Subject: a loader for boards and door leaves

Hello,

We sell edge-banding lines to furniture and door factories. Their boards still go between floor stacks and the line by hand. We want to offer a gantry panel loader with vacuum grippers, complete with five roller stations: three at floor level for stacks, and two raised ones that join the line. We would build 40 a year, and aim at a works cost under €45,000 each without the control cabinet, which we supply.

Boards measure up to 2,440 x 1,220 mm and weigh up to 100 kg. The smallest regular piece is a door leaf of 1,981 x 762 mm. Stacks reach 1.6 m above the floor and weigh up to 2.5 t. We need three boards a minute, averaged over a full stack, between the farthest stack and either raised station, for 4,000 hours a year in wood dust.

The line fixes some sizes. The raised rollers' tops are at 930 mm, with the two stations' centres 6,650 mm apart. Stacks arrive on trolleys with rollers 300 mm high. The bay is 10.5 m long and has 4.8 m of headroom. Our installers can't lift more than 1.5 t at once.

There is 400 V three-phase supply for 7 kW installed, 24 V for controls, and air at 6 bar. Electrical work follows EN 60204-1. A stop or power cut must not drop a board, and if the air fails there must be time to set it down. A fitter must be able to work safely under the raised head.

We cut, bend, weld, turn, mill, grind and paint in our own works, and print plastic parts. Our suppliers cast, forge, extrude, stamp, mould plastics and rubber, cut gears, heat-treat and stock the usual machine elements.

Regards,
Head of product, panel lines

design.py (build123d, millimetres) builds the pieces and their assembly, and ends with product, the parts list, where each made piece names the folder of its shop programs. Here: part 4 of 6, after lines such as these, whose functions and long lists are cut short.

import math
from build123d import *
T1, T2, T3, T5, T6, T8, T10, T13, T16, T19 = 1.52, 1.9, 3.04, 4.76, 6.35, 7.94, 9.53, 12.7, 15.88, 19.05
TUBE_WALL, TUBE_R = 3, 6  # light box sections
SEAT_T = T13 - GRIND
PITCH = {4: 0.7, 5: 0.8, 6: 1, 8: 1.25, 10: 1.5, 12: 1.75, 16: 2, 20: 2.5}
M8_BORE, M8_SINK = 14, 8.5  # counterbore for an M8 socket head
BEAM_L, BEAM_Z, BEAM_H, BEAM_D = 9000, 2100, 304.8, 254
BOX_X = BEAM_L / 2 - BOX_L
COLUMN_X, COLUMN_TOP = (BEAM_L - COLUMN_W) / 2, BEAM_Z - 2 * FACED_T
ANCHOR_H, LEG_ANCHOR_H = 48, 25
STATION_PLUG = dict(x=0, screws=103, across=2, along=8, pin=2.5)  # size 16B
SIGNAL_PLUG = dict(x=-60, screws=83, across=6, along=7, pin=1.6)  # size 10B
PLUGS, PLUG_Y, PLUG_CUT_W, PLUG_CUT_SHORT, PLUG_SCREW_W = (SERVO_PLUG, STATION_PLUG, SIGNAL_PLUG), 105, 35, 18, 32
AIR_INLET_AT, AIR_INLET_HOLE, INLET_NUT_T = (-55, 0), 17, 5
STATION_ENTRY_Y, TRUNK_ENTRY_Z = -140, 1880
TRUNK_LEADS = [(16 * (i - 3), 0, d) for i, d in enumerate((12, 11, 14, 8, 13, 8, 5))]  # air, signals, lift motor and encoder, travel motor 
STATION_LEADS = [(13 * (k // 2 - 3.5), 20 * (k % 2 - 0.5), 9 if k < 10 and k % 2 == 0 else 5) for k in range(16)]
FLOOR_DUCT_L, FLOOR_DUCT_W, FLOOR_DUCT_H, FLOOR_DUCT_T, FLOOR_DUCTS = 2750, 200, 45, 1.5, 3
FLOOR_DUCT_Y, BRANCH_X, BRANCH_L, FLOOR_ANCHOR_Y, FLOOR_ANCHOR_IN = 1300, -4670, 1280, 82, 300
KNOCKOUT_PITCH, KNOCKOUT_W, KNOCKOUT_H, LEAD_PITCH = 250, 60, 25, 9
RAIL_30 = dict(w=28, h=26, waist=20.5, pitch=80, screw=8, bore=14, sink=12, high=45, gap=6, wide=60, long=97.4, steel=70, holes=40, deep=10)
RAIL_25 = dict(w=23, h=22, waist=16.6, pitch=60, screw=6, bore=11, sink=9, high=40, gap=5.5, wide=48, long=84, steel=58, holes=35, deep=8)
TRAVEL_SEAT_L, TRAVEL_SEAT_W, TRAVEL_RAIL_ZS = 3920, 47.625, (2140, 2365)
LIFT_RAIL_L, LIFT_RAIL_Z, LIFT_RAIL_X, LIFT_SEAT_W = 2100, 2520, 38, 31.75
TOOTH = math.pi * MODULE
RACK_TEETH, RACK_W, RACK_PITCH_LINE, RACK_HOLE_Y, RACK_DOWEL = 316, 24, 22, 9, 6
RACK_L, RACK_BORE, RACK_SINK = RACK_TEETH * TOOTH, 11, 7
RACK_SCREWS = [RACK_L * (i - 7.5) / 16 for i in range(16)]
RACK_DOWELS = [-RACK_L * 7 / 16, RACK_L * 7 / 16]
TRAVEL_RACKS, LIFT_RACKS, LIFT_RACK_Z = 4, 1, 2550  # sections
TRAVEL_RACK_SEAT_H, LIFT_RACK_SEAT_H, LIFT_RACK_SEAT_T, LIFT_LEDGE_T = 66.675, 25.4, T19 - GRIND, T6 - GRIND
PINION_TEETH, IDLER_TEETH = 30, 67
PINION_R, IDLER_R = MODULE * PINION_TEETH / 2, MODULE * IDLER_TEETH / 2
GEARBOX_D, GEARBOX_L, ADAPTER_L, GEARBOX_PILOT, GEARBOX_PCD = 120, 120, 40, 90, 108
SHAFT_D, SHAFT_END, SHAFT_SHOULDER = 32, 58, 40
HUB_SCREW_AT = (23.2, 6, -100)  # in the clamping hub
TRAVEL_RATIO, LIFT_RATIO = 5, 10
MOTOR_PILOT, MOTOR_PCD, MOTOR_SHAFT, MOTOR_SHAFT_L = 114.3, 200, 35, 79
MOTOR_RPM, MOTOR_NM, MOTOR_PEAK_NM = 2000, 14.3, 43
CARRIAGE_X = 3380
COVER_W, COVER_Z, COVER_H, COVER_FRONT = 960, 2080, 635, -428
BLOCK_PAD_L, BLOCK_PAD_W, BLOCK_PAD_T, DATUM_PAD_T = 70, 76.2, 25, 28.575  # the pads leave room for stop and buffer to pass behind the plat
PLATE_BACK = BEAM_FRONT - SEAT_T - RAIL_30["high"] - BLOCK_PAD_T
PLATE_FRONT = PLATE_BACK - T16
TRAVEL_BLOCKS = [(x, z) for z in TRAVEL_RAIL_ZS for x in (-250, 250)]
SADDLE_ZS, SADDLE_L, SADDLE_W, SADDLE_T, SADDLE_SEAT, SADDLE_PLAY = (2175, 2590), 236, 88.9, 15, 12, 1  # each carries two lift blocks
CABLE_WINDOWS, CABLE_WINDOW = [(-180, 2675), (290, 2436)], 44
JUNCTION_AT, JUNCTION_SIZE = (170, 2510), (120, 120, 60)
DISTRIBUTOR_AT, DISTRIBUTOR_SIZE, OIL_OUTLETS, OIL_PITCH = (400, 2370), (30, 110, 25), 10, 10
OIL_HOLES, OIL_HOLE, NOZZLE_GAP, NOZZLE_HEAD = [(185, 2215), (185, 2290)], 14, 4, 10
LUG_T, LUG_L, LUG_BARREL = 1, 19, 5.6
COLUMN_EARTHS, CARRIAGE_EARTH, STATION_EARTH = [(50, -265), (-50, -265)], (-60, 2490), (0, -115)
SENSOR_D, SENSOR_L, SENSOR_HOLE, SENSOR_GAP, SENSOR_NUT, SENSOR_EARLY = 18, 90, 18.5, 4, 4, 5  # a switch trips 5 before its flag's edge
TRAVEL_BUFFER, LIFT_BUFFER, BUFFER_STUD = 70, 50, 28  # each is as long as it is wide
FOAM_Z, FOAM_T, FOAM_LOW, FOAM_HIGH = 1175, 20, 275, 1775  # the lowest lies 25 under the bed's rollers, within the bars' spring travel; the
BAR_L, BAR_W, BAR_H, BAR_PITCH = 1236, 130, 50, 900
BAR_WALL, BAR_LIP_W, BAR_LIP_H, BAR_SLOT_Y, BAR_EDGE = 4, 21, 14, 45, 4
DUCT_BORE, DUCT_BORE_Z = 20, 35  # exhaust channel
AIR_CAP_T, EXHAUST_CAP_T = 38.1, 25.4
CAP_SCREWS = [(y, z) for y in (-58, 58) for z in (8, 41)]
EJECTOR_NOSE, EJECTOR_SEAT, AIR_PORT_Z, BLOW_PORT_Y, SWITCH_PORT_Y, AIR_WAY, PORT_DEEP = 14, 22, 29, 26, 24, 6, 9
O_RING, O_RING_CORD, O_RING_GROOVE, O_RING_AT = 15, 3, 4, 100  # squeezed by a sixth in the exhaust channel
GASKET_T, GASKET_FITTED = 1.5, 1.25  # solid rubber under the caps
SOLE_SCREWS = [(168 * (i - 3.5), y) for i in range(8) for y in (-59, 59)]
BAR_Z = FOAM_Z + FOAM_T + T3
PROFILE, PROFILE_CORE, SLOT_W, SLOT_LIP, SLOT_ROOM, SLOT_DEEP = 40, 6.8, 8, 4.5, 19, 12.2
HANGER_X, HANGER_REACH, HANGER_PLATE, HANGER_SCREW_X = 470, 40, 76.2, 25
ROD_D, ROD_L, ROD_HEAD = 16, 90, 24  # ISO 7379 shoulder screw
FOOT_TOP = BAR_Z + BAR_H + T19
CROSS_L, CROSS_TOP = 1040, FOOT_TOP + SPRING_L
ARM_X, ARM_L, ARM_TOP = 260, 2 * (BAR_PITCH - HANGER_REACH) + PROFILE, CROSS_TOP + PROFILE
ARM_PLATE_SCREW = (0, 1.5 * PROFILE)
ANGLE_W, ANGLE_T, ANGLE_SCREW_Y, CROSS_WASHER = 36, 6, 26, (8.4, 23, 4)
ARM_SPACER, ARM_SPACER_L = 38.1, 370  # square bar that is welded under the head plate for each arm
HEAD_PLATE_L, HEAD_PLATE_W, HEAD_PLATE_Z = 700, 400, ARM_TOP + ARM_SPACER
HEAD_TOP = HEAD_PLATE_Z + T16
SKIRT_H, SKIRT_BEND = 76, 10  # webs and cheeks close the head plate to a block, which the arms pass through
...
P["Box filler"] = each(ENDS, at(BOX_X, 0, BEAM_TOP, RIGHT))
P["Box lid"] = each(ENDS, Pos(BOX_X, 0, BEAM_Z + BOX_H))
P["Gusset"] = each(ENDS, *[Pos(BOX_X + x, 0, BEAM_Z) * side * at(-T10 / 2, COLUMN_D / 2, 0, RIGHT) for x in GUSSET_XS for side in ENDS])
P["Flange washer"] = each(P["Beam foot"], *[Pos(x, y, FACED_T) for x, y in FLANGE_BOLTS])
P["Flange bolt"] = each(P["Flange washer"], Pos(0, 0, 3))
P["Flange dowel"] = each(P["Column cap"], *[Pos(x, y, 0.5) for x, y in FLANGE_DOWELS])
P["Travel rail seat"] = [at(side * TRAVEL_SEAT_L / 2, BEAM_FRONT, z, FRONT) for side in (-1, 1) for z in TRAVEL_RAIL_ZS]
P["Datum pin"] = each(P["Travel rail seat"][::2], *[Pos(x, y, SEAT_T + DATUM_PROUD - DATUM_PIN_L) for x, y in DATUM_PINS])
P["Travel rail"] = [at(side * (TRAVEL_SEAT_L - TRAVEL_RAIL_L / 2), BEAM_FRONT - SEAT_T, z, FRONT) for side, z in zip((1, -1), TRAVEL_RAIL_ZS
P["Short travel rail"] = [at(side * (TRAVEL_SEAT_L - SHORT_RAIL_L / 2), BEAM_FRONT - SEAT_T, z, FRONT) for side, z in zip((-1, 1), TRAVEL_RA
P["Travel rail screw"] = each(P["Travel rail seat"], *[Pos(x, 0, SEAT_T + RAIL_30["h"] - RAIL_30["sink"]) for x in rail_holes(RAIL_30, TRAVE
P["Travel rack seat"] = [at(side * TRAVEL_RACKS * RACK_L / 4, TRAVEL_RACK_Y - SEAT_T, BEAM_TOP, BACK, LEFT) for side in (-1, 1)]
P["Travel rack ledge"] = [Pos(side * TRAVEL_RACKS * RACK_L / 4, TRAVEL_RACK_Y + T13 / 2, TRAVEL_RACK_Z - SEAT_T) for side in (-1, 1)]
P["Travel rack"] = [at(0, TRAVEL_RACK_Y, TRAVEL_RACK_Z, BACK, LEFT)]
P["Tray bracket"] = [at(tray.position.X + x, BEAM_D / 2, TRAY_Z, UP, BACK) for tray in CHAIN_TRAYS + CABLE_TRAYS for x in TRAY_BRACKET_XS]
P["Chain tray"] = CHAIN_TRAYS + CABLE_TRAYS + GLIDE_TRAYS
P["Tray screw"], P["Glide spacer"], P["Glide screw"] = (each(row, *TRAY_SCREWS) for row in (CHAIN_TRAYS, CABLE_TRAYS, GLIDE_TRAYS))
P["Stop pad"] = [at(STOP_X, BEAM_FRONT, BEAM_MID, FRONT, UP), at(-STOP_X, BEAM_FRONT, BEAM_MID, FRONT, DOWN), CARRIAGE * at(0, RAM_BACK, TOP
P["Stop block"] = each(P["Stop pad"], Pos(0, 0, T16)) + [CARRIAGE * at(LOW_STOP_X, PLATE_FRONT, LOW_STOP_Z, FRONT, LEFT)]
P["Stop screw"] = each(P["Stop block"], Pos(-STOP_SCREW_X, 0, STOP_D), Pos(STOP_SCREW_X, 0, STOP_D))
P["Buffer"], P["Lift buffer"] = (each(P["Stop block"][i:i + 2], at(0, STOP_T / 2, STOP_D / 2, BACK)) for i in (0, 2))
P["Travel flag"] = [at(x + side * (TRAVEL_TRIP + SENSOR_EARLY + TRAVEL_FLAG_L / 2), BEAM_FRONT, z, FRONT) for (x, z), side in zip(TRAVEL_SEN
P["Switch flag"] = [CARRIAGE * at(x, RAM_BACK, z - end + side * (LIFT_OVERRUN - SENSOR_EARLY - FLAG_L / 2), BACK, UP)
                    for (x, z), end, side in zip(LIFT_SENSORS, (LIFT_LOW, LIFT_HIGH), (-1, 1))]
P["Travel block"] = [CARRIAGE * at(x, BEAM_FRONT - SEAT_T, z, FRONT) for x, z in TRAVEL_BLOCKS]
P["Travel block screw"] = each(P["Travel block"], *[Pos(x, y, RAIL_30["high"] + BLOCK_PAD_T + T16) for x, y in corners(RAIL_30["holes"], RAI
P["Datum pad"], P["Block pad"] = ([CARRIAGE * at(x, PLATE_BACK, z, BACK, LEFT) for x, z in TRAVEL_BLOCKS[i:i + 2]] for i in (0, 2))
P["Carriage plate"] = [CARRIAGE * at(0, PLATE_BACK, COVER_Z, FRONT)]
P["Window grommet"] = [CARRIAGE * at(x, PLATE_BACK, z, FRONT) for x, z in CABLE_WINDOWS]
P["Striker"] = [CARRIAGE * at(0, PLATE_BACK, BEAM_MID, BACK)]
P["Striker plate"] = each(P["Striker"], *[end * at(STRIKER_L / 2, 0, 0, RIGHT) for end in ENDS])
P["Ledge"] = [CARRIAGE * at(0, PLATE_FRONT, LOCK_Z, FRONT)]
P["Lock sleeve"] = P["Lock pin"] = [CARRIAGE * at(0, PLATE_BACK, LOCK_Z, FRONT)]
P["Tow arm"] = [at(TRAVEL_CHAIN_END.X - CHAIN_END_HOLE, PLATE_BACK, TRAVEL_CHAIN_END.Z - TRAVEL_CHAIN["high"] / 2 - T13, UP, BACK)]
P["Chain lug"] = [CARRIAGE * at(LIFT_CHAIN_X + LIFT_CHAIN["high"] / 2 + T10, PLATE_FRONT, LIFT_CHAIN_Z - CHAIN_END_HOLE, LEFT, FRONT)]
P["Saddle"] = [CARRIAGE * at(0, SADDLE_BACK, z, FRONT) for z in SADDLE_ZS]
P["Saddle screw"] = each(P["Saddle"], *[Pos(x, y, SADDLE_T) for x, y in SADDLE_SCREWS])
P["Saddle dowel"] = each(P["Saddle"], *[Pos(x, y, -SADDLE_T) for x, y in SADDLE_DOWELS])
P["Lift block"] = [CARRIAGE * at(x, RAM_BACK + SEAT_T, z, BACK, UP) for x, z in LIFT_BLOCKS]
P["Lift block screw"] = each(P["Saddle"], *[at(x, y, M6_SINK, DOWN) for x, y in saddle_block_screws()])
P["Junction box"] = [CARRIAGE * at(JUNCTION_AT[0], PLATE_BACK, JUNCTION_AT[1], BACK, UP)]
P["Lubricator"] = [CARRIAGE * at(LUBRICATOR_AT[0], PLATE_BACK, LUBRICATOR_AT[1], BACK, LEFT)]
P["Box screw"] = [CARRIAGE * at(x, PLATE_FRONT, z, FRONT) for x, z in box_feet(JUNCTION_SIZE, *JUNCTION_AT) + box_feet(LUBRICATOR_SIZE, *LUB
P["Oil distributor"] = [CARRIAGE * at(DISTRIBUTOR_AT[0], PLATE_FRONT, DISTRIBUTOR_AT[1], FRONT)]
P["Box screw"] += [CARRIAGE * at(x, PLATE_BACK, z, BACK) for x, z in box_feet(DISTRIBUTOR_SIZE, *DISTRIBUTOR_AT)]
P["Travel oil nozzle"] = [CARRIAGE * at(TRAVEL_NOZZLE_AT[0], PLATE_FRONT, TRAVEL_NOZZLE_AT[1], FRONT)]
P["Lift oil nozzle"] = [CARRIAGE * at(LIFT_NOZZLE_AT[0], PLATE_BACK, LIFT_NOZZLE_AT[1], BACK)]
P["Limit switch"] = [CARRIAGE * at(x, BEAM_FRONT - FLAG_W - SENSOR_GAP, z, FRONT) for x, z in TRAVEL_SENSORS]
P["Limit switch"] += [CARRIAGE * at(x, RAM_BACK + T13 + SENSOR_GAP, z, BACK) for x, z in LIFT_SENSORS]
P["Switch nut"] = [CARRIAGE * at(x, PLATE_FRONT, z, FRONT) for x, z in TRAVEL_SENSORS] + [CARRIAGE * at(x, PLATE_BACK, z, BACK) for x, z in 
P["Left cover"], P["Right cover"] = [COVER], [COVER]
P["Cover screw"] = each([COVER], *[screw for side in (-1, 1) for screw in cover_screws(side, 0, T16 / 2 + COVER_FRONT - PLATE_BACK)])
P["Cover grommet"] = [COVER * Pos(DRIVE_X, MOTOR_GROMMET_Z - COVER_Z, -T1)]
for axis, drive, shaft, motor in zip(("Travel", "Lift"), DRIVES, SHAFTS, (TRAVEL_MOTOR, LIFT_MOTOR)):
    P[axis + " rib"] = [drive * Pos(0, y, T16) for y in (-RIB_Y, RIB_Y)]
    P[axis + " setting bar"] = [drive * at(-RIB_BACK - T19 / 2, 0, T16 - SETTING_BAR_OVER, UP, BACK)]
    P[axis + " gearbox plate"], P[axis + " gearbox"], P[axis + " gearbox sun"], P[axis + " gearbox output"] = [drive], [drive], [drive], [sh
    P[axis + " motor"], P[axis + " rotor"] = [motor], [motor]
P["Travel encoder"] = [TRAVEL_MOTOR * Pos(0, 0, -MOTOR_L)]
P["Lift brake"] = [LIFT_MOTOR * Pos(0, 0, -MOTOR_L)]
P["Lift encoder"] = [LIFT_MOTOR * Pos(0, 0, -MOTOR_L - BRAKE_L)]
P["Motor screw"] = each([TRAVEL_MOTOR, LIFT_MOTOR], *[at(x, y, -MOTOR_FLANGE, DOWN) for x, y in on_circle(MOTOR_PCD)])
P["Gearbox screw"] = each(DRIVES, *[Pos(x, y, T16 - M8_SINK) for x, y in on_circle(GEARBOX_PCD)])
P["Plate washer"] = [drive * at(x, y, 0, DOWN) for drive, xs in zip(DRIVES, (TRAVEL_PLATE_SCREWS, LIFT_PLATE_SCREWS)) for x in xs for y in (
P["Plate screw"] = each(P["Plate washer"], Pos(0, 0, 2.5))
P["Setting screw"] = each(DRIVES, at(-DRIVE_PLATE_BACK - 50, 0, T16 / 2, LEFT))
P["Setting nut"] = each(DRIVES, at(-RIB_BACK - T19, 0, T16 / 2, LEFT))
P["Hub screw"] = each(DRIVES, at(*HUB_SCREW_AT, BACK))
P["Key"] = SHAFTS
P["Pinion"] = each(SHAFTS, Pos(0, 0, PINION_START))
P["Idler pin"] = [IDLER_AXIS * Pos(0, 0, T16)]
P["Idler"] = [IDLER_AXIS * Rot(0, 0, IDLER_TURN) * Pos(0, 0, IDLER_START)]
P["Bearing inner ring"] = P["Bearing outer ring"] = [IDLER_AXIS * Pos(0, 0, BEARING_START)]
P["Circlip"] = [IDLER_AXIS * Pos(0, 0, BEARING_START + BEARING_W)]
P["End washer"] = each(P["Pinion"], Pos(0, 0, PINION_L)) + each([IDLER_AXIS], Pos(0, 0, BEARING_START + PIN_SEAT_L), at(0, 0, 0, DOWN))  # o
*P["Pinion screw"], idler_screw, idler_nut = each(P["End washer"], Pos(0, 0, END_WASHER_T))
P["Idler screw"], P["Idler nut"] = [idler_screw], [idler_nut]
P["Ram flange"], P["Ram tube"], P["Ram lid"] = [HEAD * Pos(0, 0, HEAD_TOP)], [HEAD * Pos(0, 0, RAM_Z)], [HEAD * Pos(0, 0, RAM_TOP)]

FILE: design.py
P["Ram shoe"], P["Shoe lid"] = [HEAD * Pos(0, SHOE_Y, RAM_Z)], [HEAD * Pos(0, 0, RAM_Z + SHOE_H)]
P["Lift rail seat"] = [CARRIAGE * at(x, RAM_BACK, LIFT_RAIL_Z, BACK, UP) for x in (-LIFT_RAIL_X, LIFT_RAIL_X)]
P["Lift rail"] = each(P["Lift rail seat"], Pos(0, 0, SEAT_T))
P["Lift rail screw"] = each(P["Lift rail"], *[Pos(x, 0, RAIL_25["h"] - RAIL_25["sink"]) for x in rail_holes(RAIL_25, LIFT_RAIL_L)])
P["Lift rack seat"] = [CARRIAGE * at(-RAM_W / 2, LIFT_RACK_Y - LIFT_RACK_SEAT_T, LIFT_RACK_Z, BACK, DOWN)]
P["Lift rack ledge"] = each(P["Lift rack seat"], at(0, 0, LIFT_RACK_SEAT_T + T13 / 2, BACK))
P["Lift rack"] = each(P["Lift rack seat"], Pos(0, LIFT_LEDGE_T, LIFT_RACK_SEAT_T))
for axis, sections in (("Travel", TRAVEL_RACKS), ("Lift", LIFT_RACKS)):
    P[axis + " rack screw"] = each(P[axis + " rack"], *[Pos(-x, RACK_HOLE_Y, RACK_W - RACK_SINK) for x in along_rack(sections, RACK_SCREWS)])
    P[axis + " rack dowel"] = each(P[axis + " rack"], *[Pos(-x, RACK_HOLE_Y, RACK_W - 36) for x in along_rack(sections, RACK_DOWELS)])
P["Duct arm"] = [HEAD * Pos((DUCT_X + RAM_W / 2) / 2, 0, z) for z in DUCT_ARM_ZS]
P["Cable duct"] = [HEAD * Pos(DUCT_X + DUCT_W / 2, 0, DUCT_Z)]
P["Duct lug"] = [HEAD * at(DUCT_X - T10, 0, LIFT_CHAIN_Z - CHAIN_END_HOLE, RIGHT)]
P["Ram guard"] = [GUARD]
P["Guard screw"] = [GUARD * Pos(x, y, 0) for x, y in GUARD_SCREWS]
P["Guard spacer"] = each(P["Guard screw"], Pos(0, 0, -T2 - SPACER_L))
P["Head box"] = [GUARD * Pos(0, HEAD_BOX_Z - GUARD_Z, 0)]
P["Head box screw"] = each(P["Head box"], *[at(x, y, -T2, DOWN) for x, y in box_feet(HEAD_BOX_SIZE)])

# Energy chains
for axis, chain, links, hole_side in (("Travel", TRAVEL_CHAIN, TRAVEL_LINKS, -1), ("Lift", LIFT_CHAIN, LIFT_LINKS, 1)):
    P[axis + " chain fixed end"], P[axis + " chain link"], P[axis + " chain moving end"] = links[:1], links[:-1], links[-1:]
    P[axis + " chain screw"] = [links[0] * Pos(x, y, chain["high"] / 2) for x, y in chain_screws(chain, -CHAIN_END_HOLE)]
    P[axis + " chain screw"] += [links[-1] * at(x, y, hole_side * chain["high"] / 2, (0, 0, hole_side)) for x, y in chain_screws(chain, CHAIN_END_HOLE)]
P["Travel chain nut"] = each(P["Travel chain screw"][:4], at(0, 0, -TRAVEL_CHAIN["high"] - T2, DOWN))

# Head frame
P["Head plate"] = [HEAD * Pos(0, 0, HEAD_PLATE_Z)]
P["Head web"] = each([HEAD], *[end * at(0, HEAD_PLATE_W / 2, HEAD_PLATE_Z, FRONT) for end in ENDS])
P["Head cheek"] = each([HEAD], *[end * at(HEAD_PLATE_L / 2, 0, HEAD_PLATE_Z - SKIRT_H / 2, LEFT) for end in ENDS])
P["Ram washer"] = [HEAD * at(x, y, HEAD_PLATE_Z, DOWN) for x, y in RAM_BOLTS]
P["Ram bolt"] = each(P["Ram washer"], Pos(0, 0, 2.5))
P["Valve island"] = [HEAD * Pos(VALVES_X, 0, HEAD_TOP)]
P["Valve screw"] = [HEAD * at(x, y, HEAD_PLATE_Z, DOWN) for x, y in box_feet(VALVES_SIZE, VALVES_X)]
P["Head arm"] = [HEAD * at(x, 0, ARM_TOP - PROFILE / 2, FRONT) for x in (-ARM_X, ARM_X)]
P["Arm spacer"] = [HEAD * at(x, 0, ARM_TOP, UP, BACK) for x in (-ARM_X, ARM_X)]
P["Arm screw"] = [HEAD * at(x, y, HEAD_TOP, UP, BACK) for x, y in HEAD_SCREWS]
P["Cross rail"] = each(CROSSINGS, at(0, HANGER_REACH, CROSS_TOP - PROFILE / 2, RIGHT))
P["Cross washer"] = each(CROSSINGS, *[at(x, HANGER_REACH, CROSS_TOP - PROFILE, DOWN, BACK) for x in (-ARM_X, ARM_X)])
P["Cross screw"] = each(P["Cross washer"], Pos(0, 0, CROSS_WASHER[2]))
P["Angle bracket"] = each(CROSSINGS, *[Pos(x, HANGER_REACH + PROFILE / 2, CROSS_TOP) for x in (-ARM_X, ARM_X)])
P["Angle screw"] = each(P["Angle bracket"], at(0, ANGLE_SCREW_Y, -ANGLE_T, DOWN, BACK)) + each(P["Angle bracket"], at(0, ANGLE_T, -PROFILE / 2, BACK))
P["Stack eye"] = [HEAD * Pos(*STACK_EYE_AT, HEAD_PLATE_Z - STACK_EYE_DROP)]
P["Stack eye nut"] = [HEAD * Pos(*STACK_EYE_AT, HEAD_TOP), HEAD * at(*STACK_EYE_AT, HEAD_PLATE_Z, DOWN)]
P["Arm plate"] = each(CROSSINGS[::2], *[at(x, HANGER_REACH - PROFILE / 2, CROSS_TOP - PROFILE, FRONT) for x in (-ARM_X, ARM_X)])
P["Arm plate screw"] = each(P["Arm plate"], Pos(*ARM_PLATE_SCREW, T6))
P["Hanger plate"], P["Sensor bracket"] = each(HANGERS, Pos(0, 0, CROSS_TOP)), CONTACTS
P["Sensor screw"] = each(CROSSINGS, *[Pos(side * (HANGER_X - CONTACT_SETBACK - x), HANGER_REACH, CROSS_TOP + T3) for side in (-1, 1) for x in CONTACT_SCREW_XS])
P["Hanger screw"] = each(P["Hanger plate"], Pos(-HANGER_SCREW_X, HANGER_REACH, T16), Pos(HANGER_SCREW_X, HANGER_REACH, T16))
ARM_NUTS = under(P["Arm screw"], T16 + ARM_SPACER) + under(P["Cross washer"], PROFILE) + under(P["Angle screw"][:6], ANGLE_T)
P["Frame nut"] = ARM_NUTS + under(P["Angle screw"][6:], ANGLE_T) + under(P["Hanger screw"], T16) + under(P["Sensor screw"], T3)
P["Bush"] = each(HANGERS, Pos(0, 0, CROSS_TOP + T16))
P["Hanger spring"] = P["Shoulder screw"] = each(HANGERS, Pos(0, 0, FOOT_TOP))
P["Contact sensor"] = each(CONTACTS, at(ROD_HEAD / 2 + CONTACT_GAP - CONTACT_SETBACK, 0, CONTACT_Z, RIGHT))
P["Contact nut"] = each(CONTACTS, at(0, 0, CONTACT_Z, LEFT), at(T3, 0, CONTACT_Z, RIGHT))
P["Inlet nut"] = [PANEL * at(*AIR_INLET_AT, 0, DOWN)]

# Gripper bars; the gaskets are drawn at their free thickness, into what squeezes them: the rubber by 17%, the sponge by 33%
SQUEEZED = Pos(0, 0, -(GASKET_T + GASKET_FITTED) / 2)
P["Gripper body"] = BARS
P["Hanger foot"] = each(HANGERS, at(0, 0, BAR_Z + BAR_H, UP, BACK))
P["Foot screw"] = each(HANGERS, *[Pos(0, y, FOOT_TOP - M8_SINK) for y in (-BAR_SLOT_Y, BAR_SLOT_Y)])
P["Foot nut"] = under(P["Foot screw"], T19 - M8_SINK)
P["Air cap"] = each(BARS, at(BAR_L / 2 + GASKET_FITTED, 0, 0, RIGHT))
P["Exhaust cap"] = each(BARS, FLIP * at(BAR_L / 2 + GASKET_FITTED, 0, 0, RIGHT))
P["Cap gasket"] = [cap * SQUEEZED for pair in zip(P["Air cap"], P["Exhaust cap"]) for cap in pair]
P["Air cap screw"] = each(P["Air cap"], *[Pos(x, y, AIR_CAP_T) for x, y in CAP_SCREWS])
P["Exhaust cap screw"] = each(P["Exhaust cap"], *[Pos(x, y, EXHAUST_CAP_T) for x, y in CAP_SCREWS])
P["Ejector"] = each(P["Air cap"], at(0, DUCT_BORE_Z, EJECTOR_SEAT, DOWN))
P["Ejector seal"] = each(P["Ejector"], Pos(0, 0, O_RING_AT))
P["Air fitting"] = each(P["Air cap"], *[at(x, BAR_H, AIR_PORT_Z, BACK) for x in (0, BLOW_PORT_Y)])
P["Vacuum switch"] = each(P["Exhaust cap"], at(SWITCH_PORT_Y, BAR_H, EXHAUST_CAP_T / 2, BACK))
P["Silencer"] = each(P["Exhaust cap"], Pos(0, DUCT_BORE_Z, EXHAUST_CAP_T))
P["Sole gasket"] = BARS
P["Valve plate"] = each(BARS, Pos(0, 0, -T3))
P["Sole screw"] = each(P["Valve plate"], *[at(x, y, 0, DOWN) for x, y in SOLE_SCREWS])
P["Foam pad"] = each(P["Valve plate"], Pos(0, 0, -FOAM_T))

# Floor beds
P["Bed drive side"] = each(BEDS, Pos(BED_IN, 0, BED_LOW))
P["Bed side"] = each(BEDS, FLIP * Pos(BED_IN, 0, BED_LOW))
P["Bed post"] = each(BEDS, *[end * at(side * (BED_IN + BED_FLANGE / 2), -BED_L / 2, BED_LOW, FRONT) for end in ENDS for side in (-1, 1)])
P["Bed tie"] = each(BEDS, *[at(-BED_IN, y, BED_LOW + BED_TIE[1] / 2, RIGHT) for y in BED_TIE_YS])
P["Levelling foot"] = each(BEDS, *[at(side * (BED_IN + BED_FOOT_OUT), y, 0, UP, (side, 0, 0)) for side in (-1, 1) for y in BED_TIE_YS])
P["Foot pad"], P["Levelling nut"] = each(P["Levelling foot"], Pos(0, 0, BED_LOW - T19)), each(P["Levelling foot"], Pos(0, 0, BED_LOW + T5))
P["Bed roller"] = P["Bed axle"] = each(BEDS, *[at(0, y, BED_ROLLER_Z, RIGHT) for y in BED_ROLLER_YS])
P["Axle screw"] = each(P["Bed axle"], Pos(0, 0, BED_IN + T5))
P["Roller chain"] = each(BEDS, *[at(SPROCKET_XS[i % 2], y, BED_ROLLER_Z, RIGHT) for i, y in enumerate(BED_ROLLER_YS[:-1]) if i != BED_DRIVE_AT])
P["Drive chain"] = each(BEDS, at(SPROCKET_XS[BED_DRIVE_AT % 2], BED_MOTOR_Y, BED_ROLLER_Z, RIGHT))
P["Motor plate"] = each(BEDS, at(BED_IN + T5, BED_MOTOR_Y, BED_MOTOR_Z, RIGHT))
P["Take-up washer"] = each(P["Motor plate"], *[Pos(x, y, T8) for x, y in MOTOR_PLATE_SCREWS])
P["Take-up screw"] = each(P["Take-up washer"], Pos(0, 0, 1.6))
P["Bed motor"] = P["Bed motor shaft"] = each(P["Motor plate"], Pos(0, 0, T8))
P["Bed motor screw"] = each(P["Motor plate"], *[at(x, y, 0, DOWN) for x, y in on_circle(BED_MOTOR_PCD)])
P["Chain pan"] = each(BEDS, *[Pos(BED_IN, side * BED_TIE_YS[-1] / 2, BED_LOW) for side in (-1, 1)])
P["Guard end"] = each(BEDS, *[Pos(BED_IN + PAN_X / 2, 0, BED_LOW + BED_TIE[1]) * end * at(0, BED_L / 2 - TUBE_R, 0, FRONT) for end in ENDS[::-1]])
P["Chain guard"] = each(BEDS, Pos(BED_IN, 0, BED_LOW + BED_SIDE_H))
P["Chain guard screw"] = each(P["Chain guard"], *[Pos(BED_FOOT_OUT, y, T2) for y in BED_GUARD_YS])
P["Entry eye"] = each(P["Chain guard"], Pos(BED_FOOT_OUT, ENTRY_EYE_Y, T2))
P["Entry eye screw"] = each(P["Entry eye"], *[Pos(x, y, ENTRY_EYE_SIZE[2]) for x, y in ENTRY_EYE_SCREWS])

# Raised conveyors; the middle roller of each holds the motor
P["Leg plate"], P["Conveyor leg"], P["Leg lid"] = LEGS, each(LEGS, Pos(0, 0, T10)), each(LEGS, Pos(0, 0, T10 + LEG_L))
P["Leg cheek"] = each(CONVEYORS, *[Pos(0, y, 0) * side * at(-SIDE_IN, 0, LEG_CHEEK_Z, RIGHT) for y in LEG_YS for side in ENDS])
P["Conveyor tie"] = each(CONVEYORS, *[at(LEG[0] / 2 - LEG_X, y, CROSS_BEAM_Z, RIGHT) for y in CONVEYOR_TIE_YS])
P["Leg anchor"] = each(LEGS, Pos(0, -LEG_SCREW_Y, 0), Pos(0, LEG_SCREW_Y, 0))
P["Leg anchor nut"] = each(P["Leg anchor"], Pos(0, 0, T10))
P["Leg screw"] = each(P["Leg cheek"], *[Pos(x, y, T6) for x, y in LEG_CHEEK_SCREWS])
P["Rod tab"] = each(CONVEYORS, *[Pos(0, CROSS_ROD_Y, 0) * side * at(-SIDE_IN, 0, SIDE_Z + SIDE_SLOTS[1], RIGHT) for side in ENDS])
P["Cross rod"] = each(CONVEYORS, at(0, CROSS_ROD_Y, SIDE_Z + SIDE_SLOTS[1] + CROSS_ROD_RISE, RIGHT))
P["Rod screw"] = each(P["Rod tab"], *[Pos(x, 0, T6) for x in ROD_TAB_SCREW_XS])
P["Leg nut"], P["Rod nut"] = under(P["Leg screw"], T6), under(P["Rod screw"], T6)
P["Conveyor side"] = each(CONVEYORS, *[at(x, 0, SIDE_Z, FRONT) for x in (-CONVEYOR_HALF, CONVEYOR_HALF)])
P["End frame"] = each(CONVEYORS, at(0, -CONVEYOR_L / 2 - T5, SIDE_Z, BACK, LEFT))
P["Side cap"] = each(P["Conveyor side"], Pos(0, 0, CONVEYOR_L / 2 + T5), at(0, 0, -CONVEYOR_L / 2, DOWN, LEFT))
P["Side cap screw"] = each(P["Side cap"], *[Pos(x, y, T3) for x, y in SIDE_CAP_SCREWS])
P["Roller bracket"] = [frame * Pos(x, y, SIDE_Z + SIDE_H) for x in (-CONVEYOR_HALF, CONVEYOR_HALF) for frame in CONVEYORS for y in CONVEYOR_ROLLER_YS]
P["Bracket screw"] = each(P["Roller bracket"], *[Pos(0, y, BRACKET_FOOT_T) for y in BRACKET_SCREW_YS])
P["Conveyor roller"] = P["Conveyor axle"] = each(CONVEYORS, *[at(0, y, CONVEYOR_ROLLER_Z, RIGHT) for i, y in enumerate(CONVEYOR_ROLLER_YS) if i != MOTOR_ROLLER_AT])

P["Motor roller"] = P["Motor roller axle"] = each(CONVEYORS, at(0, CONVEYOR_ROLLER_YS[MOTOR_ROLLER_AT], CONVEYOR_ROLLER_Z, RIGHT))
P["Round belt"] = each(CONVEYORS, *[at(GROOVE_XS[i % 2], y, CONVEYOR_ROLLER_Z, RIGHT) for i, y in enumerate(CONVEYOR_ROLLER_YS[:-1])])

P["Eye tab"] = each(BEDS, Pos(0, BED_L / 2 - BED_TIE[0], BED_LOW + BED_TIE[1] - 20)) + each(CONVEYORS, Pos(0, CONVEYOR_TIE_YS[1] + LEG[0] / 2, CROSS_BEAM_Z + 50) * FLIP)
P["Photo eye"] = each(P["Eye tab"], at(0, -EYE_REACH, EYE_RISE, DOWN))
P["Eye nut"] = each(P["Eye tab"], Pos(0, -EYE_REACH, T6), at(0, -EYE_REACH, 0, DOWN))

# The floor duct and its branch
P["Floor duct"] = [Pos(BRANCH_X + FLOOR_DUCT_W / 2 + FLOOR_DUCT_L * (i + 0.5), FLOOR_DUCT_Y, 0) for i in range(FLOOR_DUCTS)]
P["Branch duct"] = [at(BRANCH_X, FLOOR_DUCT_Y + (FLOOR_DUCT_W - BRANCH_L) / 2, 0, UP, BACK)]
P["Floor duct lid"], P["Branch duct lid"] = (each(P[name], Pos(0, 0, FLOOR_DUCT_H)) for name in ("Floor duct", "Branch duct"))
P["Duct anchor"] = [duct * Pos(x, y, 0) for name, length in (("Floor duct", FLOOR_DUCT_L), ("Branch duct", BRANCH_L)) for duct in P[name] for x, y in floor_anchors(length)]
P["Duct anchor nut"] = each(P["Duct anchor"], Pos(0, 0, FLOOR_DUCT_T))

# Earth points: carriage, two on the far column, and the five stations
P["Earth lug"] = ([CARRIAGE * at(CARRIAGE_EARTH[0], PLATE_BACK, CARRIAGE_EARTH[1], BACK, UP)] + [PANEL * at(x, y, 0, UP, along) for (x, y), along in zip(COLUMN_EARTHS, (BACK, FRONT))]
                  + each(P["Eye tab"], Pos(*STATION_EARTH, T6)))
P["Earth screw"] = each(P["Earth lug"], Pos(0, 0, LUG_T))


def copies(name, piece):
    return [place * piece for place in P[name]]


# ---------------------------------------------------------------- names, motion and cables

def every(*names):
    return [f"{name}-{i + 1}" for name in names for i in range(len(P[name]))]


def some(name, *numbers):
    return [f"{name}-{n}" for n in numbers]


def share(k, units, *names):
    """The copies that belong to unit k of so many like units."""
    return [f"{name}-{i + 1}" for name in names for i in range(k * len(P[name]) // units, (k + 1) * len(P[name]) // units)]


def place_of(copy):
    name, _, number = copy.rpartition("-")
    return P[name][int(number) - 1]


def point(frame, x=0, y=0, z=0):
    return [round(v, 3) for v in (frame * Pos(x, y, z)).position]


def direction(frame, way=UP):
    return [round(v, 5) for v in (frame * Pos(way)).position - frame.position]


def put(names, way=UP, travel=80):
    """Steps that bring these copies in, each from that side of its own frame; copies that come the same way share a step."""
    ways = {}
    for copy in names:
        ways.setdefault(tuple(direction(place_of(copy), way)), []).append(copy)
    return [{"put": batch, "from": list(way), "travel": travel} for way, batch in ways.items()]


def singly(names, way=UP, travel=80):
    return [step for copy in names for step in put([copy], way, travel)]


def together(names, way, travel):
    return [{"put": names, "from": list(way), "travel": travel}]


def aside(name, steps, way, travel):
    return [{"group": name, "steps": steps}, {"put": ["@" + name], "from": list(way), "travel": travel}]


def hinge(name, on, frame, **more):
    return {"name": name, "type": "hinge", "on": on, "moves": name, "at": point(frame), "axis": direction(frame), **more}


def belted(wheels, belts):
    """Each wheel drives the next through a belt or chain of its own."""
    return [{"follows": driven.lower(), "drive": driver.lower(), "between": [driver, driven], "belt": belt} for driver, driven, belt in zip(wheels, wheels[1:], belts)]


def bed_couples(k):
    """The motor's chain turns two rollers, and the loops carry on from these to both ends."""
    motor, (chain,), rollers, loops = (share(k, 3, name) for name in ("Bed motor shaft", "Drive chain", "Bed roller", "Roller chain"))
    return (belted(motor + rollers[BED_DRIVE_AT::-1], [chain] + loops[BED_DRIVE_AT - 1::-1])
            + belted(motor + rollers[BED_DRIVE_AT + 1:], [chain] + loops[BED_DRIVE_AT:]))


def chain_copies(axis):
    return every(axis + " chain link", axis + " chain moving end")


def link_bodies(axis):
    return [f"{axis.lower()} link {i + 1}" for i in range(len(chain_copies(axis)))]


def chain_bends(chain, moved):
    """How far an energy chain is bent at each pin when its moving end has gone so far."""
    loop, rolled = [0, *chain["loop"], 180], moved / (2 * chain["pitch"])
    into_loop = [i - chain["fixed"] - rolled for i in range(len(chain_pins(chain)[0]) + 1)]
    headings = [sum((b - a) * min(max(links - k, 0), 1) for k, (a, b) in enumerate(zip(loop, loop[1:]))) for links in into_loop]
    return [b - a for a, b in zip(headings, headings[1:])]


def chain_joints(axis, chain, on):
    bodies = link_bodies(axis)
    plays = [chain["play"]] * (len(bodies) - 1) + [CHAIN_END_PLAY]
    lows = [0] + [-play - bent for play, bent in zip(plays[1:], chain_bends(chain, 0)[1:])]  # the first link lies on its support
    return [hinge(body, before, place_of(copy) * at(0, 0, 0, FRONT), range=[low, low + chain["bend"] + 2 * play], limp=True)
            for body, before, copy, low, play in zip(bodies, [on] + bodies, chain_copies(axis), lows, plays)]


def chain_loops(axis, to):
    """The screws by which the chain's moving end is towed."""
    return [{"between": [to, link_bodies(axis)[-1]], "at": point(screw, z=-10), "axis": direction(screw)} for screw in P[axis + " chain screw"][4::3]]


def run(axis, chain, start, end, speed):
    step, drawn, steps = 2 * chain["pitch"], chain_bends(chain, 0), []
    between = [step * k for k in range(math.floor(min(start, end) / step) + 1, math.ceil(max(start, end) / step))]
    stations = [start, *sorted(between, reverse=end < start), end]
    for a, b in zip(stations, stations[1:]):
        bends = sorted(zip(link_bodies(axis)[:-1], chain_bends(chain, a), chain_bends(chain, b), drawn), key=lambda joint: joint[2] - joint[1])
        led = {body: round(new - rest, 5) for body, _, new, rest in bends[1:-1]}
        steps.append({"move": {axis.lower(): b, **led}, "seconds": round(abs(b - a) / speed, 3), "steady": True})
    return steps


def way(body, *corners_, radius=45):
    """A cable's points along straight runs, with each corner rounded."""
    spots = [Vector(*c) for c in corners_]
    through = []
    for i, (a, b) in enumerate(zip(spots, spots[1:])):
        reach = 0.9 if i in (0, len(spots) - 2) else 0.45  # the first and the last run have a corner at one end only
        heading, cut = (b - a).normalized(), min(radius, reach * (b - a).length)
        through += [[body, [round(v, 1) for v in p], [round(v, 4) for v in heading]] for p in (a + heading * cut * (i > 0), b - heading * cut * (i < len(spots) - 2))]
    return through


def in_chain(axis, chain, lane):
    return [[body, point(link, chain["pitch"] / 2, lane), direction(link, RIGHT)] for body, link in zip(link_bodies(axis), P[axis + " chain link"])]


def on_carriage(*corners_, radius=45):
    return way("carriage", *[(CARRIAGE_X + x, y, z) for x, y, z in corners_], radius=radius)


def on_head(*corners_, radius=45):
    return way("ram", *[(CARRIAGE_X + x, RAM_Y + y, z) for x, y, z in corners_], radius=radius)


def behind_plug(plug, along=0):
    return point(PANEL, plug["x"], PLUG_Y + along, T5 - 16)


def trunk(start, slot, lane):
    """From the plug panel up the far column, out through its back, along the open trays, and through the travel chain; slot is its place in the entry frame."""
    x, y, z = TRAVEL_CHAIN_START
    rise_x, rise_y, lying = TRUNK_LEADS[slot][0] - COLUMN_X, y + 50 + lane, TRAY_Z + T2 + 8
    return way("frame", start, (rise_x, *start[1:]), (rise_x, 0, start[2] + 400), (rise_x, 0, TRUNK_ENTRY_Z), (rise_x, rise_y, TRUNK_ENTRY_Z), (rise_x, rise_y, lying),
               (-BOX_X - 60, y + lane, lying), (TRAY_X, y + lane, lying), (x - CHAIN_END_L - 80, y + lane, z), (x - CHAIN_END_L, y + lane, z)) + in_chain("Travel", TRAVEL_CHAIN, lane)


def from_chain(lane, turn_x):
    y, z = TRAVEL_CHAIN_END.Y + lane, TRAVEL_CHAIN_END.Z
    return (TRAVEL_CHAIN_END.X - CARRIAGE_X - CHAIN_END_HOLE, y, z), (turn_x, y, z)


def to_plug(socket, rise):
    x, y, z = socket
    return (x - CARRIAGE_X, y, z + rise), (x - CARRIAGE_X, y, z)


def to_lift_motor(offset, socket, rise):
    (x, z), grommet = CABLE_WINDOWS[0], DRIVE_X + offset
    return ((x + offset, PLATE_BACK + 90, z), (x + offset, PLATE_FRONT - 90, z), (grommet, PLATE_FRONT - 120, MOTOR_GROMMET_Z), (grommet, COVER_FRONT - 30, MOTOR_GROMMET_Z),
            (grommet + 3 * offset, COVER_FRONT - 80, MOTOR_GROMMET_Z + 45), *to_plug(socket, rise))


def down_the_ram(lane):
    """From the carriage's right window through the lift chain and the duct to the valve island."""
    (x, z), end = CABLE_WINDOWS[1], LIFT_CHAIN_Z - CHAIN_END_L
    return (on_carriage((x + lane / 2, PLATE_BACK, z + 5), (x + lane / 2, RAM_Y + lane, z + 5), (LIFT_CHAIN_X, RAM_Y + lane, z + 40), (LIFT_CHAIN_X, RAM_Y + lane, end))
            + in_chain("Lift", LIFT_CHAIN, lane) + on_head((DUCT_X + LIFT_CHAIN["high"] / 2, lane, end), (VALVES_X, lane, DUCT_Z + 200), (VALVES_X, lane, HEAD_TOP + VALVES_SIZE[2])))


def into_panel(k, outside, socket):
    """From so far outside the panel through place k of its entry frame to the back of a socket."""
    (x, y, _), depth = STATION_LEADS[k], -70 - 8 * k
    y += STATION_ENTRY_Y
    return point(PANEL, x, y, outside), point(PANEL, x, y, depth), (point(PANEL, z=depth)[0], *socket[1:]), socket


def floor_cable(k, *leaving):
    """From a station down to the floor, into the nearest opening of the duct, and along it to the plug panel. Even places take motor cables, odd ones sensor cables, those from 10 on earth wires."""
    first, d, z = Vector(*leaving[-1]), STATION_LEADS[k][2], FLOOR_DUCT_T + 5
    finish, plug, beside = (EARTH_WIRE, STATION_PLUG, 15) if k >= 10 else ("black rubber", SIGNAL_PLUG, 0) if k % 2 else ("black rubber", STATION_PLUG, -15)
    opening = min((duct.position.X + x for duct in P["Floor duct"] for x in knockouts(FLOOR_DUCT_L)), key=lambda x: abs(x - first.X)) + beside
    x, y, behind = BRANCH_X - LEAD_PITCH * (k - 7), FLOOR_DUCT_Y + LEAD_PITCH * (k - 7), FLOOR_DUCT_Y - FLOOR_DUCT_W / 2 - 60
    entry = into_panel(k, -x - BEAM_L / 2, behind_plug(plug, 3 * (k - 7)))
    return cable(d, finish, way("frame", *leaving, (first.X, first.Y, z), (first.X, behind - 100, z), (opening, behind, z), (opening, y, z), (x, y, z), (x, entry[0][1], z), *entry, radius=35))

def oil_line(k, *corners_):
    """From outlet k of the distributor across the carriage's front; the first corner gives the height at which it runs."""
    x, y, z = DISTRIBUTOR_AT[0] - DISTRIBUTOR_SIZE[0] / 2 - 12, PLATE_FRONT - DISTRIBUTOR_SIZE[2] + 7, DISTRIBUTOR_AT[1] + OIL_YS[k]
    turn = x - 14 - 5 * min(k, OIL_OUTLETS - 1 - k)
    return cable(4, "clear plastic", on_carriage((x, y, z), (turn, y, z), (turn, y, corners_[0][1]), *[(a, c[0] if c else y, b) for a, b, *c in corners_], radius=15))


def oil_lines():
    """To the four travel blocks and the idler's nozzle through two holes in the plate, and to the four lift blocks and the travel pinion's nozzle in front of it."""
    (hole_x, low), (_, high) = OIL_HOLES
    back, cap_y, cap_x = PLATE_BACK + 14, PLATE_BACK + BLOCK_PAD_T + 10, TRAVEL_BLOCKS[-1][0] - RAIL_30["long"] / 2
    through = lambda z, dx=0: [(hole_x + dx, z), (hole_x + dx, z, back)]
    to_block = lambda side, z, rail: [*through(z, 2.5 * side), *[(-hole_x, z, back)] * (side < 0), (side * hole_x, rail, cap_y), (side * cap_x, rail, cap_y)]
    to_lift_block = lambda x, z, lane: [(x, lane), (x, z + math.copysign(RAIL_25["long"] / 2, lane - z))]
    (travel_x, travel_z), (lift_x, lift_z) = TRAVEL_NOZZLE_AT, LIFT_NOZZLE_AT
    lines = [to_block(1, low + 2, TRAVEL_RAIL_ZS[0]), to_block(-1, low + 2, TRAVEL_RAIL_ZS[0]),
             to_lift_block(LIFT_RAIL_X, SADDLE_ZS[0], 2255), to_lift_block(-LIFT_RAIL_X, SADDLE_ZS[0], 2262),
             [*through(high - 3), (lift_x, high - 3, back), (lift_x, lift_z, back + 20), (lift_x, lift_z, PLATE_BACK + NOZZLE_HEAD)],
             to_block(1, high + 2, TRAVEL_RAIL_ZS[1]), to_block(-1, high + 2, TRAVEL_RAIL_ZS[1]),
             to_lift_block(-LIFT_RAIL_X, SADDLE_ZS[1], 2488), to_lift_block(LIFT_RAIL_X, SADDLE_ZS[1], 2500),
             [(-60, 2494), (travel_x, 2494, PLATE_FRONT - 35), (travel_x, travel_z, PLATE_FRONT - 35), (travel_x, travel_z, PLATE_FRONT - NOZZLE_HEAD)]]
    return [oil_line(k, *corners_) for k, corners_ in enumerate(lines)]


def over_shoe(gland, *corners_):
    """A lead that turns from a gland of the head box to lie on the shoe, and goes on through these corners."""
    start = gland + math.copysign(HEAD_GLAND_Z - OVER_SHOE, gland)
    return [["ram", point(HEAD, gland, HEAD_GLAND_Y, HEAD_GLAND_Z), DOWN]] + on_head((start, HEAD_GLAND_Y, OVER_SHOE), *corners_, radius=30)


def under_arm(gland, bar, lane, low, z):
    """The corners of a lead for that bar: from a gland of the head box down through shoe and head plate, under an arm at the height low, and up outside it."""
    y = HEAD_GLAND_Y + LEAD_GAP * (bar - 1)
    return (gland, y, HEAD_GLAND_Z), (gland, y, low), (lane, y, low), (lane, y, z)


def contact_cable(k):
    """Along the outside of an arm and round its end plate, or through the cheek's opening, to contact sensor k."""
    x, y, z = Vector(*point(P["Contact sensor"][k], z=SENSOR_L)) - Vector(CARRIAGE_X, RAM_Y, 0)
    bar, side = k // 2, math.copysign(1, x)
    lane, high = (side * (HEAD_PLATE_L / 2 - 20), z) if bar == 1 else (side * (BESIDE_ARM + 11), CROSS_TOP + 8)
    onward = [(lane, y, z)] if bar == 1 else [(lane, y - 130 * (bar - 1), high), (x - 25 * side, y - 60 * (bar - 1), z), (x - 25 * side, y, z)]
    return cable(5, "black rubber", on_head(*under_arm(side * LEAD_GAP / 2, bar, lane, CROSS_TOP - 26, high), *onward, (x, y, z), radius=18))


def vacuum_cable(bar):
    """Along the left arm, or through the cheek's opening, and over the hanger to that bar's vacuum switch."""
    y = (-BAR_PITCH + 45, -15, BAR_PITCH - 45)[bar]
    lane, high = (-BESIDE_ARM - 20, ARM_TOP + 11) if bar == 1 else (-BESIDE_ARM - 4, ARM_TOP - 10)
    onward = [(lane, y, high), (-HEAD_PLATE_L / 2 - 15, y, high)] if bar == 1 else [(lane, y - 75 * (bar - 1), high), (-HEAD_PLATE_L / 2, y, OVER_HANGER)]
    return cable(5, "black rubber", on_head(*under_arm(-40, bar, lane, CROSS_TOP - 18, high), *onward, (-400, y, OVER_HANGER), (-560, y, OVER_HANGER), radius=18)
                 + [[f"bar {bar + 1}", point(P["Vacuum switch"][bar], z=38), DOWN]])


def air_hose(k):
    """From valve k to its fitting: over the block's edge to the middle bar, or down into the block and along the right arm to an outer one."""
    bar, second = divmod(k, 2)
    y, top, end, out = VALVE_YS[k], HEAD_TOP + 10, BAR_YS[bar] + BLOW_PORT_Y * second, bar - 1
    lane, high = BESIDE_ARM + 6, ARM_TOP - (10 if k in (0, 5) else 20)
    onward = [(HEAD_PLATE_L / 2 + 20, y, top), (HANGER_X - 40, end, OVER_HANGER)] if bar == 1 else [
        (HOSE_SLOT_X, y, top), (HOSE_SLOT_X, y, high), (HOSE_SLOT_X, out * 110, high), (lane, out * 180, high), (lane, end - out * 150, high), (HEAD_PLATE_L / 2 + 30, end, OVER_HANGER)]
    return cable(8, "dark grey plastic", on_head((VALVES_X + VALVES_SIZE[0] / 2 + 8, y, top), *onward, (540, end, OVER_HANGER), radius=25)
                 + [[f"bar {bar + 1}", point(P["Air fitting"][k], z=22), DOWN]])


def entry_eye_cable(bed, eye):
    """Down into the channel, back along it under the motor, and under the bed to a T-piece on the plug of the station's other eye."""
    plug, z, turn, low = BED_IN + BED_FOOT_OUT + ENTRY_EYE_SIZE[0] / 2 + 12, BED_HEIGHT + 13, BED_L / 2 - 160, BED_LOW + T5 + 3
    corners_ = [(plug, ENTRY_EYE_Y, z), (plug + 22, ENTRY_EYE_Y, z), (plug + 22, ENTRY_EYE_Y, z - 50), (BED_IN + 15, ENTRY_EYE_Y, z - 90), (BED_IN + 15, ENTRY_EYE_Y, low),
                (BED_IN + 15, turn, low), (plug + 10, turn, low), (plug + 10, turn, 18), (0, turn, 18)]
    return cable(5, "black rubber", way("frame", *[point(bed, *corner) for corner in corners_], point(eye, z=SENSOR_L + 40), point(eye, z=SENSOR_L), radius=18))


def from_lug(lug, *reaches):
    return [point(lug, LUG_L + reach, 0, LUG_BARREL / 2) for reach in reaches]


def cable(d, finish, through):
    return {"d": d, "finish": finish, "through": through}


def made(folder, material, finish):
    return {"folder": folder, "material": material, "finish": finish}


def bought(name, material, finish, grams, threads=None):
    return {"bought": name, "material": material, "finish": finish, "grams": grams, **({"threads": threads} if threads else {})}


def thread(d, start, end, pitch=None, male=False):
    return {"male": male, "d": d, "pitch": pitch or PITCH[d], "from": start, "to": end}


def block_threads(rail):
    return [thread(rail["screw"], (x, y, rail["high"]), (x, y, rail["high"] - rail["deep"])) for x, y in corners(rail["holes"], rail["holes"])]


def foot_threads(size):
    return [thread(5, (x, y, 0), (x, y, 12)) for x, y in box_feet(size)]


STEEL, SHEET, GEAR_STEEL = "mild steel S235", "steel DC01", "case-hardening steel 16MnCr5"
ALUMINIUM, EXTRUSION, LIGHT_SHEET, DIE_CASTING = "aluminium 6061-T6", "aluminium 6063-T6", "aluminium 5052-H32", "aluminium A380"
EARTH_WIRE = "#8fbf26 plastic"
WHITE, BLUE = "#d9d8cf paint", "#1f4578 anodised aluminium"
TRAVEL_GUIDE, LIFT_GUIDE = "profile rail 30, 7840 long in two matched lengths, with standard carriages, 38.7 kN", "profile rail 25, 2100 long, with standard carriages, 26.5 kN"
TRAVEL_GEARBOX, LIFT_GEARBOX = "planetary gearbox 120, 5:1, 330 N m", "planetary gearbox 120, 10:1, 230 N m"
TRAVEL_SERVO = "AC servo motor 400 V 3 kW, 14.3 N m, 2000 rpm, flange 180, absolute encoder"
LIFT_SERVO = "AC servo motor 400 V 3 kW, 14.3 N m, 2000 rpm, flange 180, absolute encoder, spring brake 24 V 30 N m"
IDLER_BEARING = "double-row ball bearing 3208 2RS C3, 40 x 80 x 30.2"
TRAVEL_CARRIER = "heavy energy chain 60 x 97, pitch 100, R160, snap-open, unsupported to 4 m at 2 kg/m, with end brackets and tie combs"
LIFT_CARRIER = "energy chain 34 x 72, pitch 67, R125, with end brackets and tie combs"
LOCK_BOLT, TRUNKING = "locking bolt 16, M24 x 1.5, stroke 28, with a catch at both ends", "steel floor trunking 200 x 45 with walk-on lid and knock-outs"
NOZZLE_THREAD = [thread(6, (0, 0, 0), (0, 0, -15), male=True)]
CARTRIDGE = "three-stage vacuum ejector cartridge with non-return flaps and seals, 105 l/min of air at 6 bar, 350 l/min suction"
BUFFER_THREAD = [thread(10, (0, 0, 0), (0, 0, -BUFFER_STUD), male=True)]
BED_ROLLER = "conveyor roller 76 x 1238 with twin sprocket 08B, axle tapped M10 at one end and with a spigot 12 at the other"
BED_MOTOR = "worm gear motor 400 V 0.75 kW, 47 rpm, 105 N m, with sprocket 08B of 21 teeth and a plug on its terminal box"
CONVEYOR_ROLLER, MOTOR_ROLLER = "conveyor roller 60 x 1410, two grooves, hexagon axle 11", "motor roller 60 x 1410, 400 V 80 W, 127 rpm, 4.5 N m, two grooves, with plug"
SENSOR_THREAD = [thread(SENSOR_D, (0, 0, 0), (0, 0, SENSOR_L - 12), 1, male=True)]
SENSOR = bought("inductive sensor M18 x 1, 24 V, 8 mm", "brass", "nickel", 70, SENSOR_THREAD)

PHOTO_EYE = bought("diffuse photo-eye M18 x 1, 24 V, range 600, with M12 plug", "brass", "nickel", 70, SENSOR_THREAD)
FINE_NUT = bought("lock nut M18 x 1", "brass", "nickel", 7, [thread(SENSOR_D, (0, 0, 0), (0, 0, SENSOR_NUT), 1)])
SLOT_NUT = bought("T-slot nut for profile, slot 8, M8, drop-in with ball, steel", "mild steel", "zinc steel", 12.6, [thread(8, (0, 0, 1.2), (0, 0, -6.4))])
SMALL_ANCHOR = bought("wedge anchor M10 x 90", "steel", "zinc steel", 16, [thread(10, (0, 0, 1), (0, 0, LEG_ANCHOR_H), male=True)])
GEARBOX_THREADS = ([thread(8, (x, y, 0), (x, y, -16)) for x, y in on_circle(GEARBOX_PCD)]
                   + [thread(12, (x, y, -GEARBOX_L), (x, y, 22 - GEARBOX_L)) for x, y in on_circle(MOTOR_PCD)])
HUB_THREAD = [thread(6, (HUB_SCREW_AT[0], -1, HUB_SCREW_AT[2]), (HUB_SCREW_AT[0], -17, HUB_SCREW_AT[2]))]
SHAFT_THREAD = [thread(12, (0, 0, SHAFT_END), (0, 0, SHAFT_END - 26))]

TRAVEL_SPEED, LIFT_SPEED = (round(MOTOR_RPM / 60 / ratio * PINION_TEETH * TOOTH) for ratio in (TRAVEL_RATIO, LIFT_RATIO))
EFFICIENCY = 0.92  # gearbox and rack
GLAND_XS, GLAND_Y = [JUNCTION_AT[0] + side * (JUNCTION_SIZE[1] / 2 + 14) for side in (-1, 1)], PLATE_BACK + JUNCTION_SIZE[2] / 2
OVER_SHOE, OVER_HANGER, BESIDE_ARM = RAM_Z + SHOE_H + T3 + 5, CROSS_TOP + CONTACT_H + 12, ARM_X + PROFILE / 2
COVERED_SCREWS = [screw for screw in every("Travel rail screw") if any(abs(place_of(screw).position.X - CARRIAGE_X - x) < 60 for x, _ in TRAVEL_BLOCKS)]


def rack_force(newton_metres, ratio):
    return round(newton_metres * ratio * EFFICIENCY * 1000 / PINION_R)


COLUMN_SIDES = [("Column side-1", "Column side-2"), ("Column side-3", "Plug side-1")]
COLUMN_FACES = [("Column face-1", "Column face-2"), ("Column face-3", "Cable face-1")]


def column_steps(k):
    mine = lambda *names: share(k, 2, *names)
    inner, outer = COLUMN_SIDES[k]
    return (put(mine("Base plate")) + put([inner], UP, 300) + singly(COLUMN_FACES[k], BACK, 700) + put([outer], UP, 300) + put(mine("Column cap"))
            + singly(mine("Knee cheek"), LEFT, 200) + put(mine("Knee plate"), DOWN, 200))


def column_welds(k):
    (base,), (cap,), (knee,), cheeks = (share(k, 2, name) for name in ("Base plate", "Column cap", "Knee plate", "Knee cheek"))
    sides, faces = COLUMN_SIDES[k], COLUMN_FACES[k]
    return ([(a, b) for a in sides + faces for b in (base, cap)] + [(a, b) for a in sides for b in faces] + [(a, b) for a in cheeks for b in (sides[0], cap, knee)])


def box_welds(k):
    (foot,), (end,), (filler,), (lid,), cheeks, gussets = (share(k, 2, name) for name in ("Beam foot", "Box end", "Box filler", "Box lid", "Box cheek", "Gusset"))
    tube = ("Near tube-1", "Far tube-1")[k]
    return ([(tube, b) for b in (foot, end, filler, *cheeks)] + [(a, b) for a in cheeks for b in (foot, end, lid)] + [(lid, end), (lid, filler)]
            + [(g, foot) for g in gussets] + list(zip(gussets, cheeks[::-1] * 2)))


def drive_steps(k, axis, idler_steps):
    mine = lambda *names: share(k, 2, *names)
    return (put(every(axis + " gearbox plate")) + together(every(axis + " gearbox", axis + " gearbox output", axis + " gearbox sun"), direction(DRIVES[k], DOWN), 100)
            + put(mine("Gearbox screw")) + put(mine("Key"), RIGHT, 20) + idler_steps + put(mine("Pinion")) + put(some("End washer", k + 1)) + put(mine("Pinion screw")))


def mounting_steps(k):
    mine = lambda *names: share(k, 2, *names)
    return (put(mine("Plate washer")) + put(mine("Plate screw"))
            + aside(f"setting screw {k + 1}", put(mine("Setting screw")) + put(mine("Setting nut"), DOWN, 50), direction(DRIVES[k], LEFT), 40))


def bar_steps(k):
    mine = lambda *names: share(k, 3, *names)
    return (put(mine("Gripper body")) + together(mine("Foot nut"), RIGHT, 1200) + put(mine("Cap gasket"), UP, 20) + together(mine("Ejector", "Ejector seal"), RIGHT, 120) + put(mine("Air cap", "Exhaust cap"))
            + put(mine("Air cap screw", "Exhaust cap screw", "Air fitting", "Vacuum switch", "Silencer"))
            + aside(f"sole {k + 1}", put(mine("Valve plate")) + put(mine("Sole gasket"), UP, 20), DOWN, 20) + put(mine("Sole screw")) + put(mine("Foam pad"), DOWN, 30)
            + put(mine("Hanger foot")) + put(mine("Foot screw")))


def earth_steps(number):
    return put(some("Earth lug", number), UP, 30) + put(some("Earth screw", number), UP, 30)


def eye_steps(station):
    mine = lambda *names: share(station, 5, *names)
    return put(mine("Eye tab"), UP, 100) + put(mine("Photo eye"), DOWN, 120) + put(mine("Eye nut"), UP, 100) + earth_steps(station + 4)


def roller_step(axle, roller):
    """The spigot goes into its hole first; the drive end then swings down, and can rest on the pan's wall while its screw is started."""
    return {"put": [axle, roller], "turn": {"at": point(place_of(axle), z=-BED_IN - T5 / 2), "axis": FRONT, "angle": AXLE_SWING}, "path": [[20, 0, 1], [0, 0, 100]]}


def bed_steps(k):
    mine = lambda *names: share(k, 3, *names)
    return (put(mine("Bed side", "Bed drive side")) + put(mine("Bed tie"), BACK, 300) + put(mine("Bed post")) + put(mine("Foot pad"), DOWN)
            + put(mine("Guard end"), BACK, 120) + singly(mine("Chain pan"), UP, 260) + eye_steps(k)
            + put(mine("Levelling foot"), DOWN, 90) + [{"put": share(2 * k + i, 6, "Levelling nut"), "path": [[0, 0, 55], [side * 80, 0, 0]]} for i, side in enumerate((-1, 1))]
            + aside(f"bed drive {k + 1}", put(mine("Motor plate")) + together(mine("Bed motor", "Bed motor shaft"), RIGHT, 80) + put(mine("Bed motor screw")), RIGHT, 100)
            + put(mine("Take-up washer")) + put(mine("Take-up screw"), UP, 160)
            + [roller_step(*pair) for pair in zip(mine("Bed axle"), mine("Bed roller"))] + put(mine("Axle screw"), UP, 200)
            + [{"put": mine("Roller chain", "Drive chain"), "in_place": "wound"}]  # each is laid round its sprockets and closed with a connecting link
            + put(mine("Chain guard"), UP, 120) + put(mine("Entry eye")) + put(mine("Chain guard screw", "Entry eye screw")))
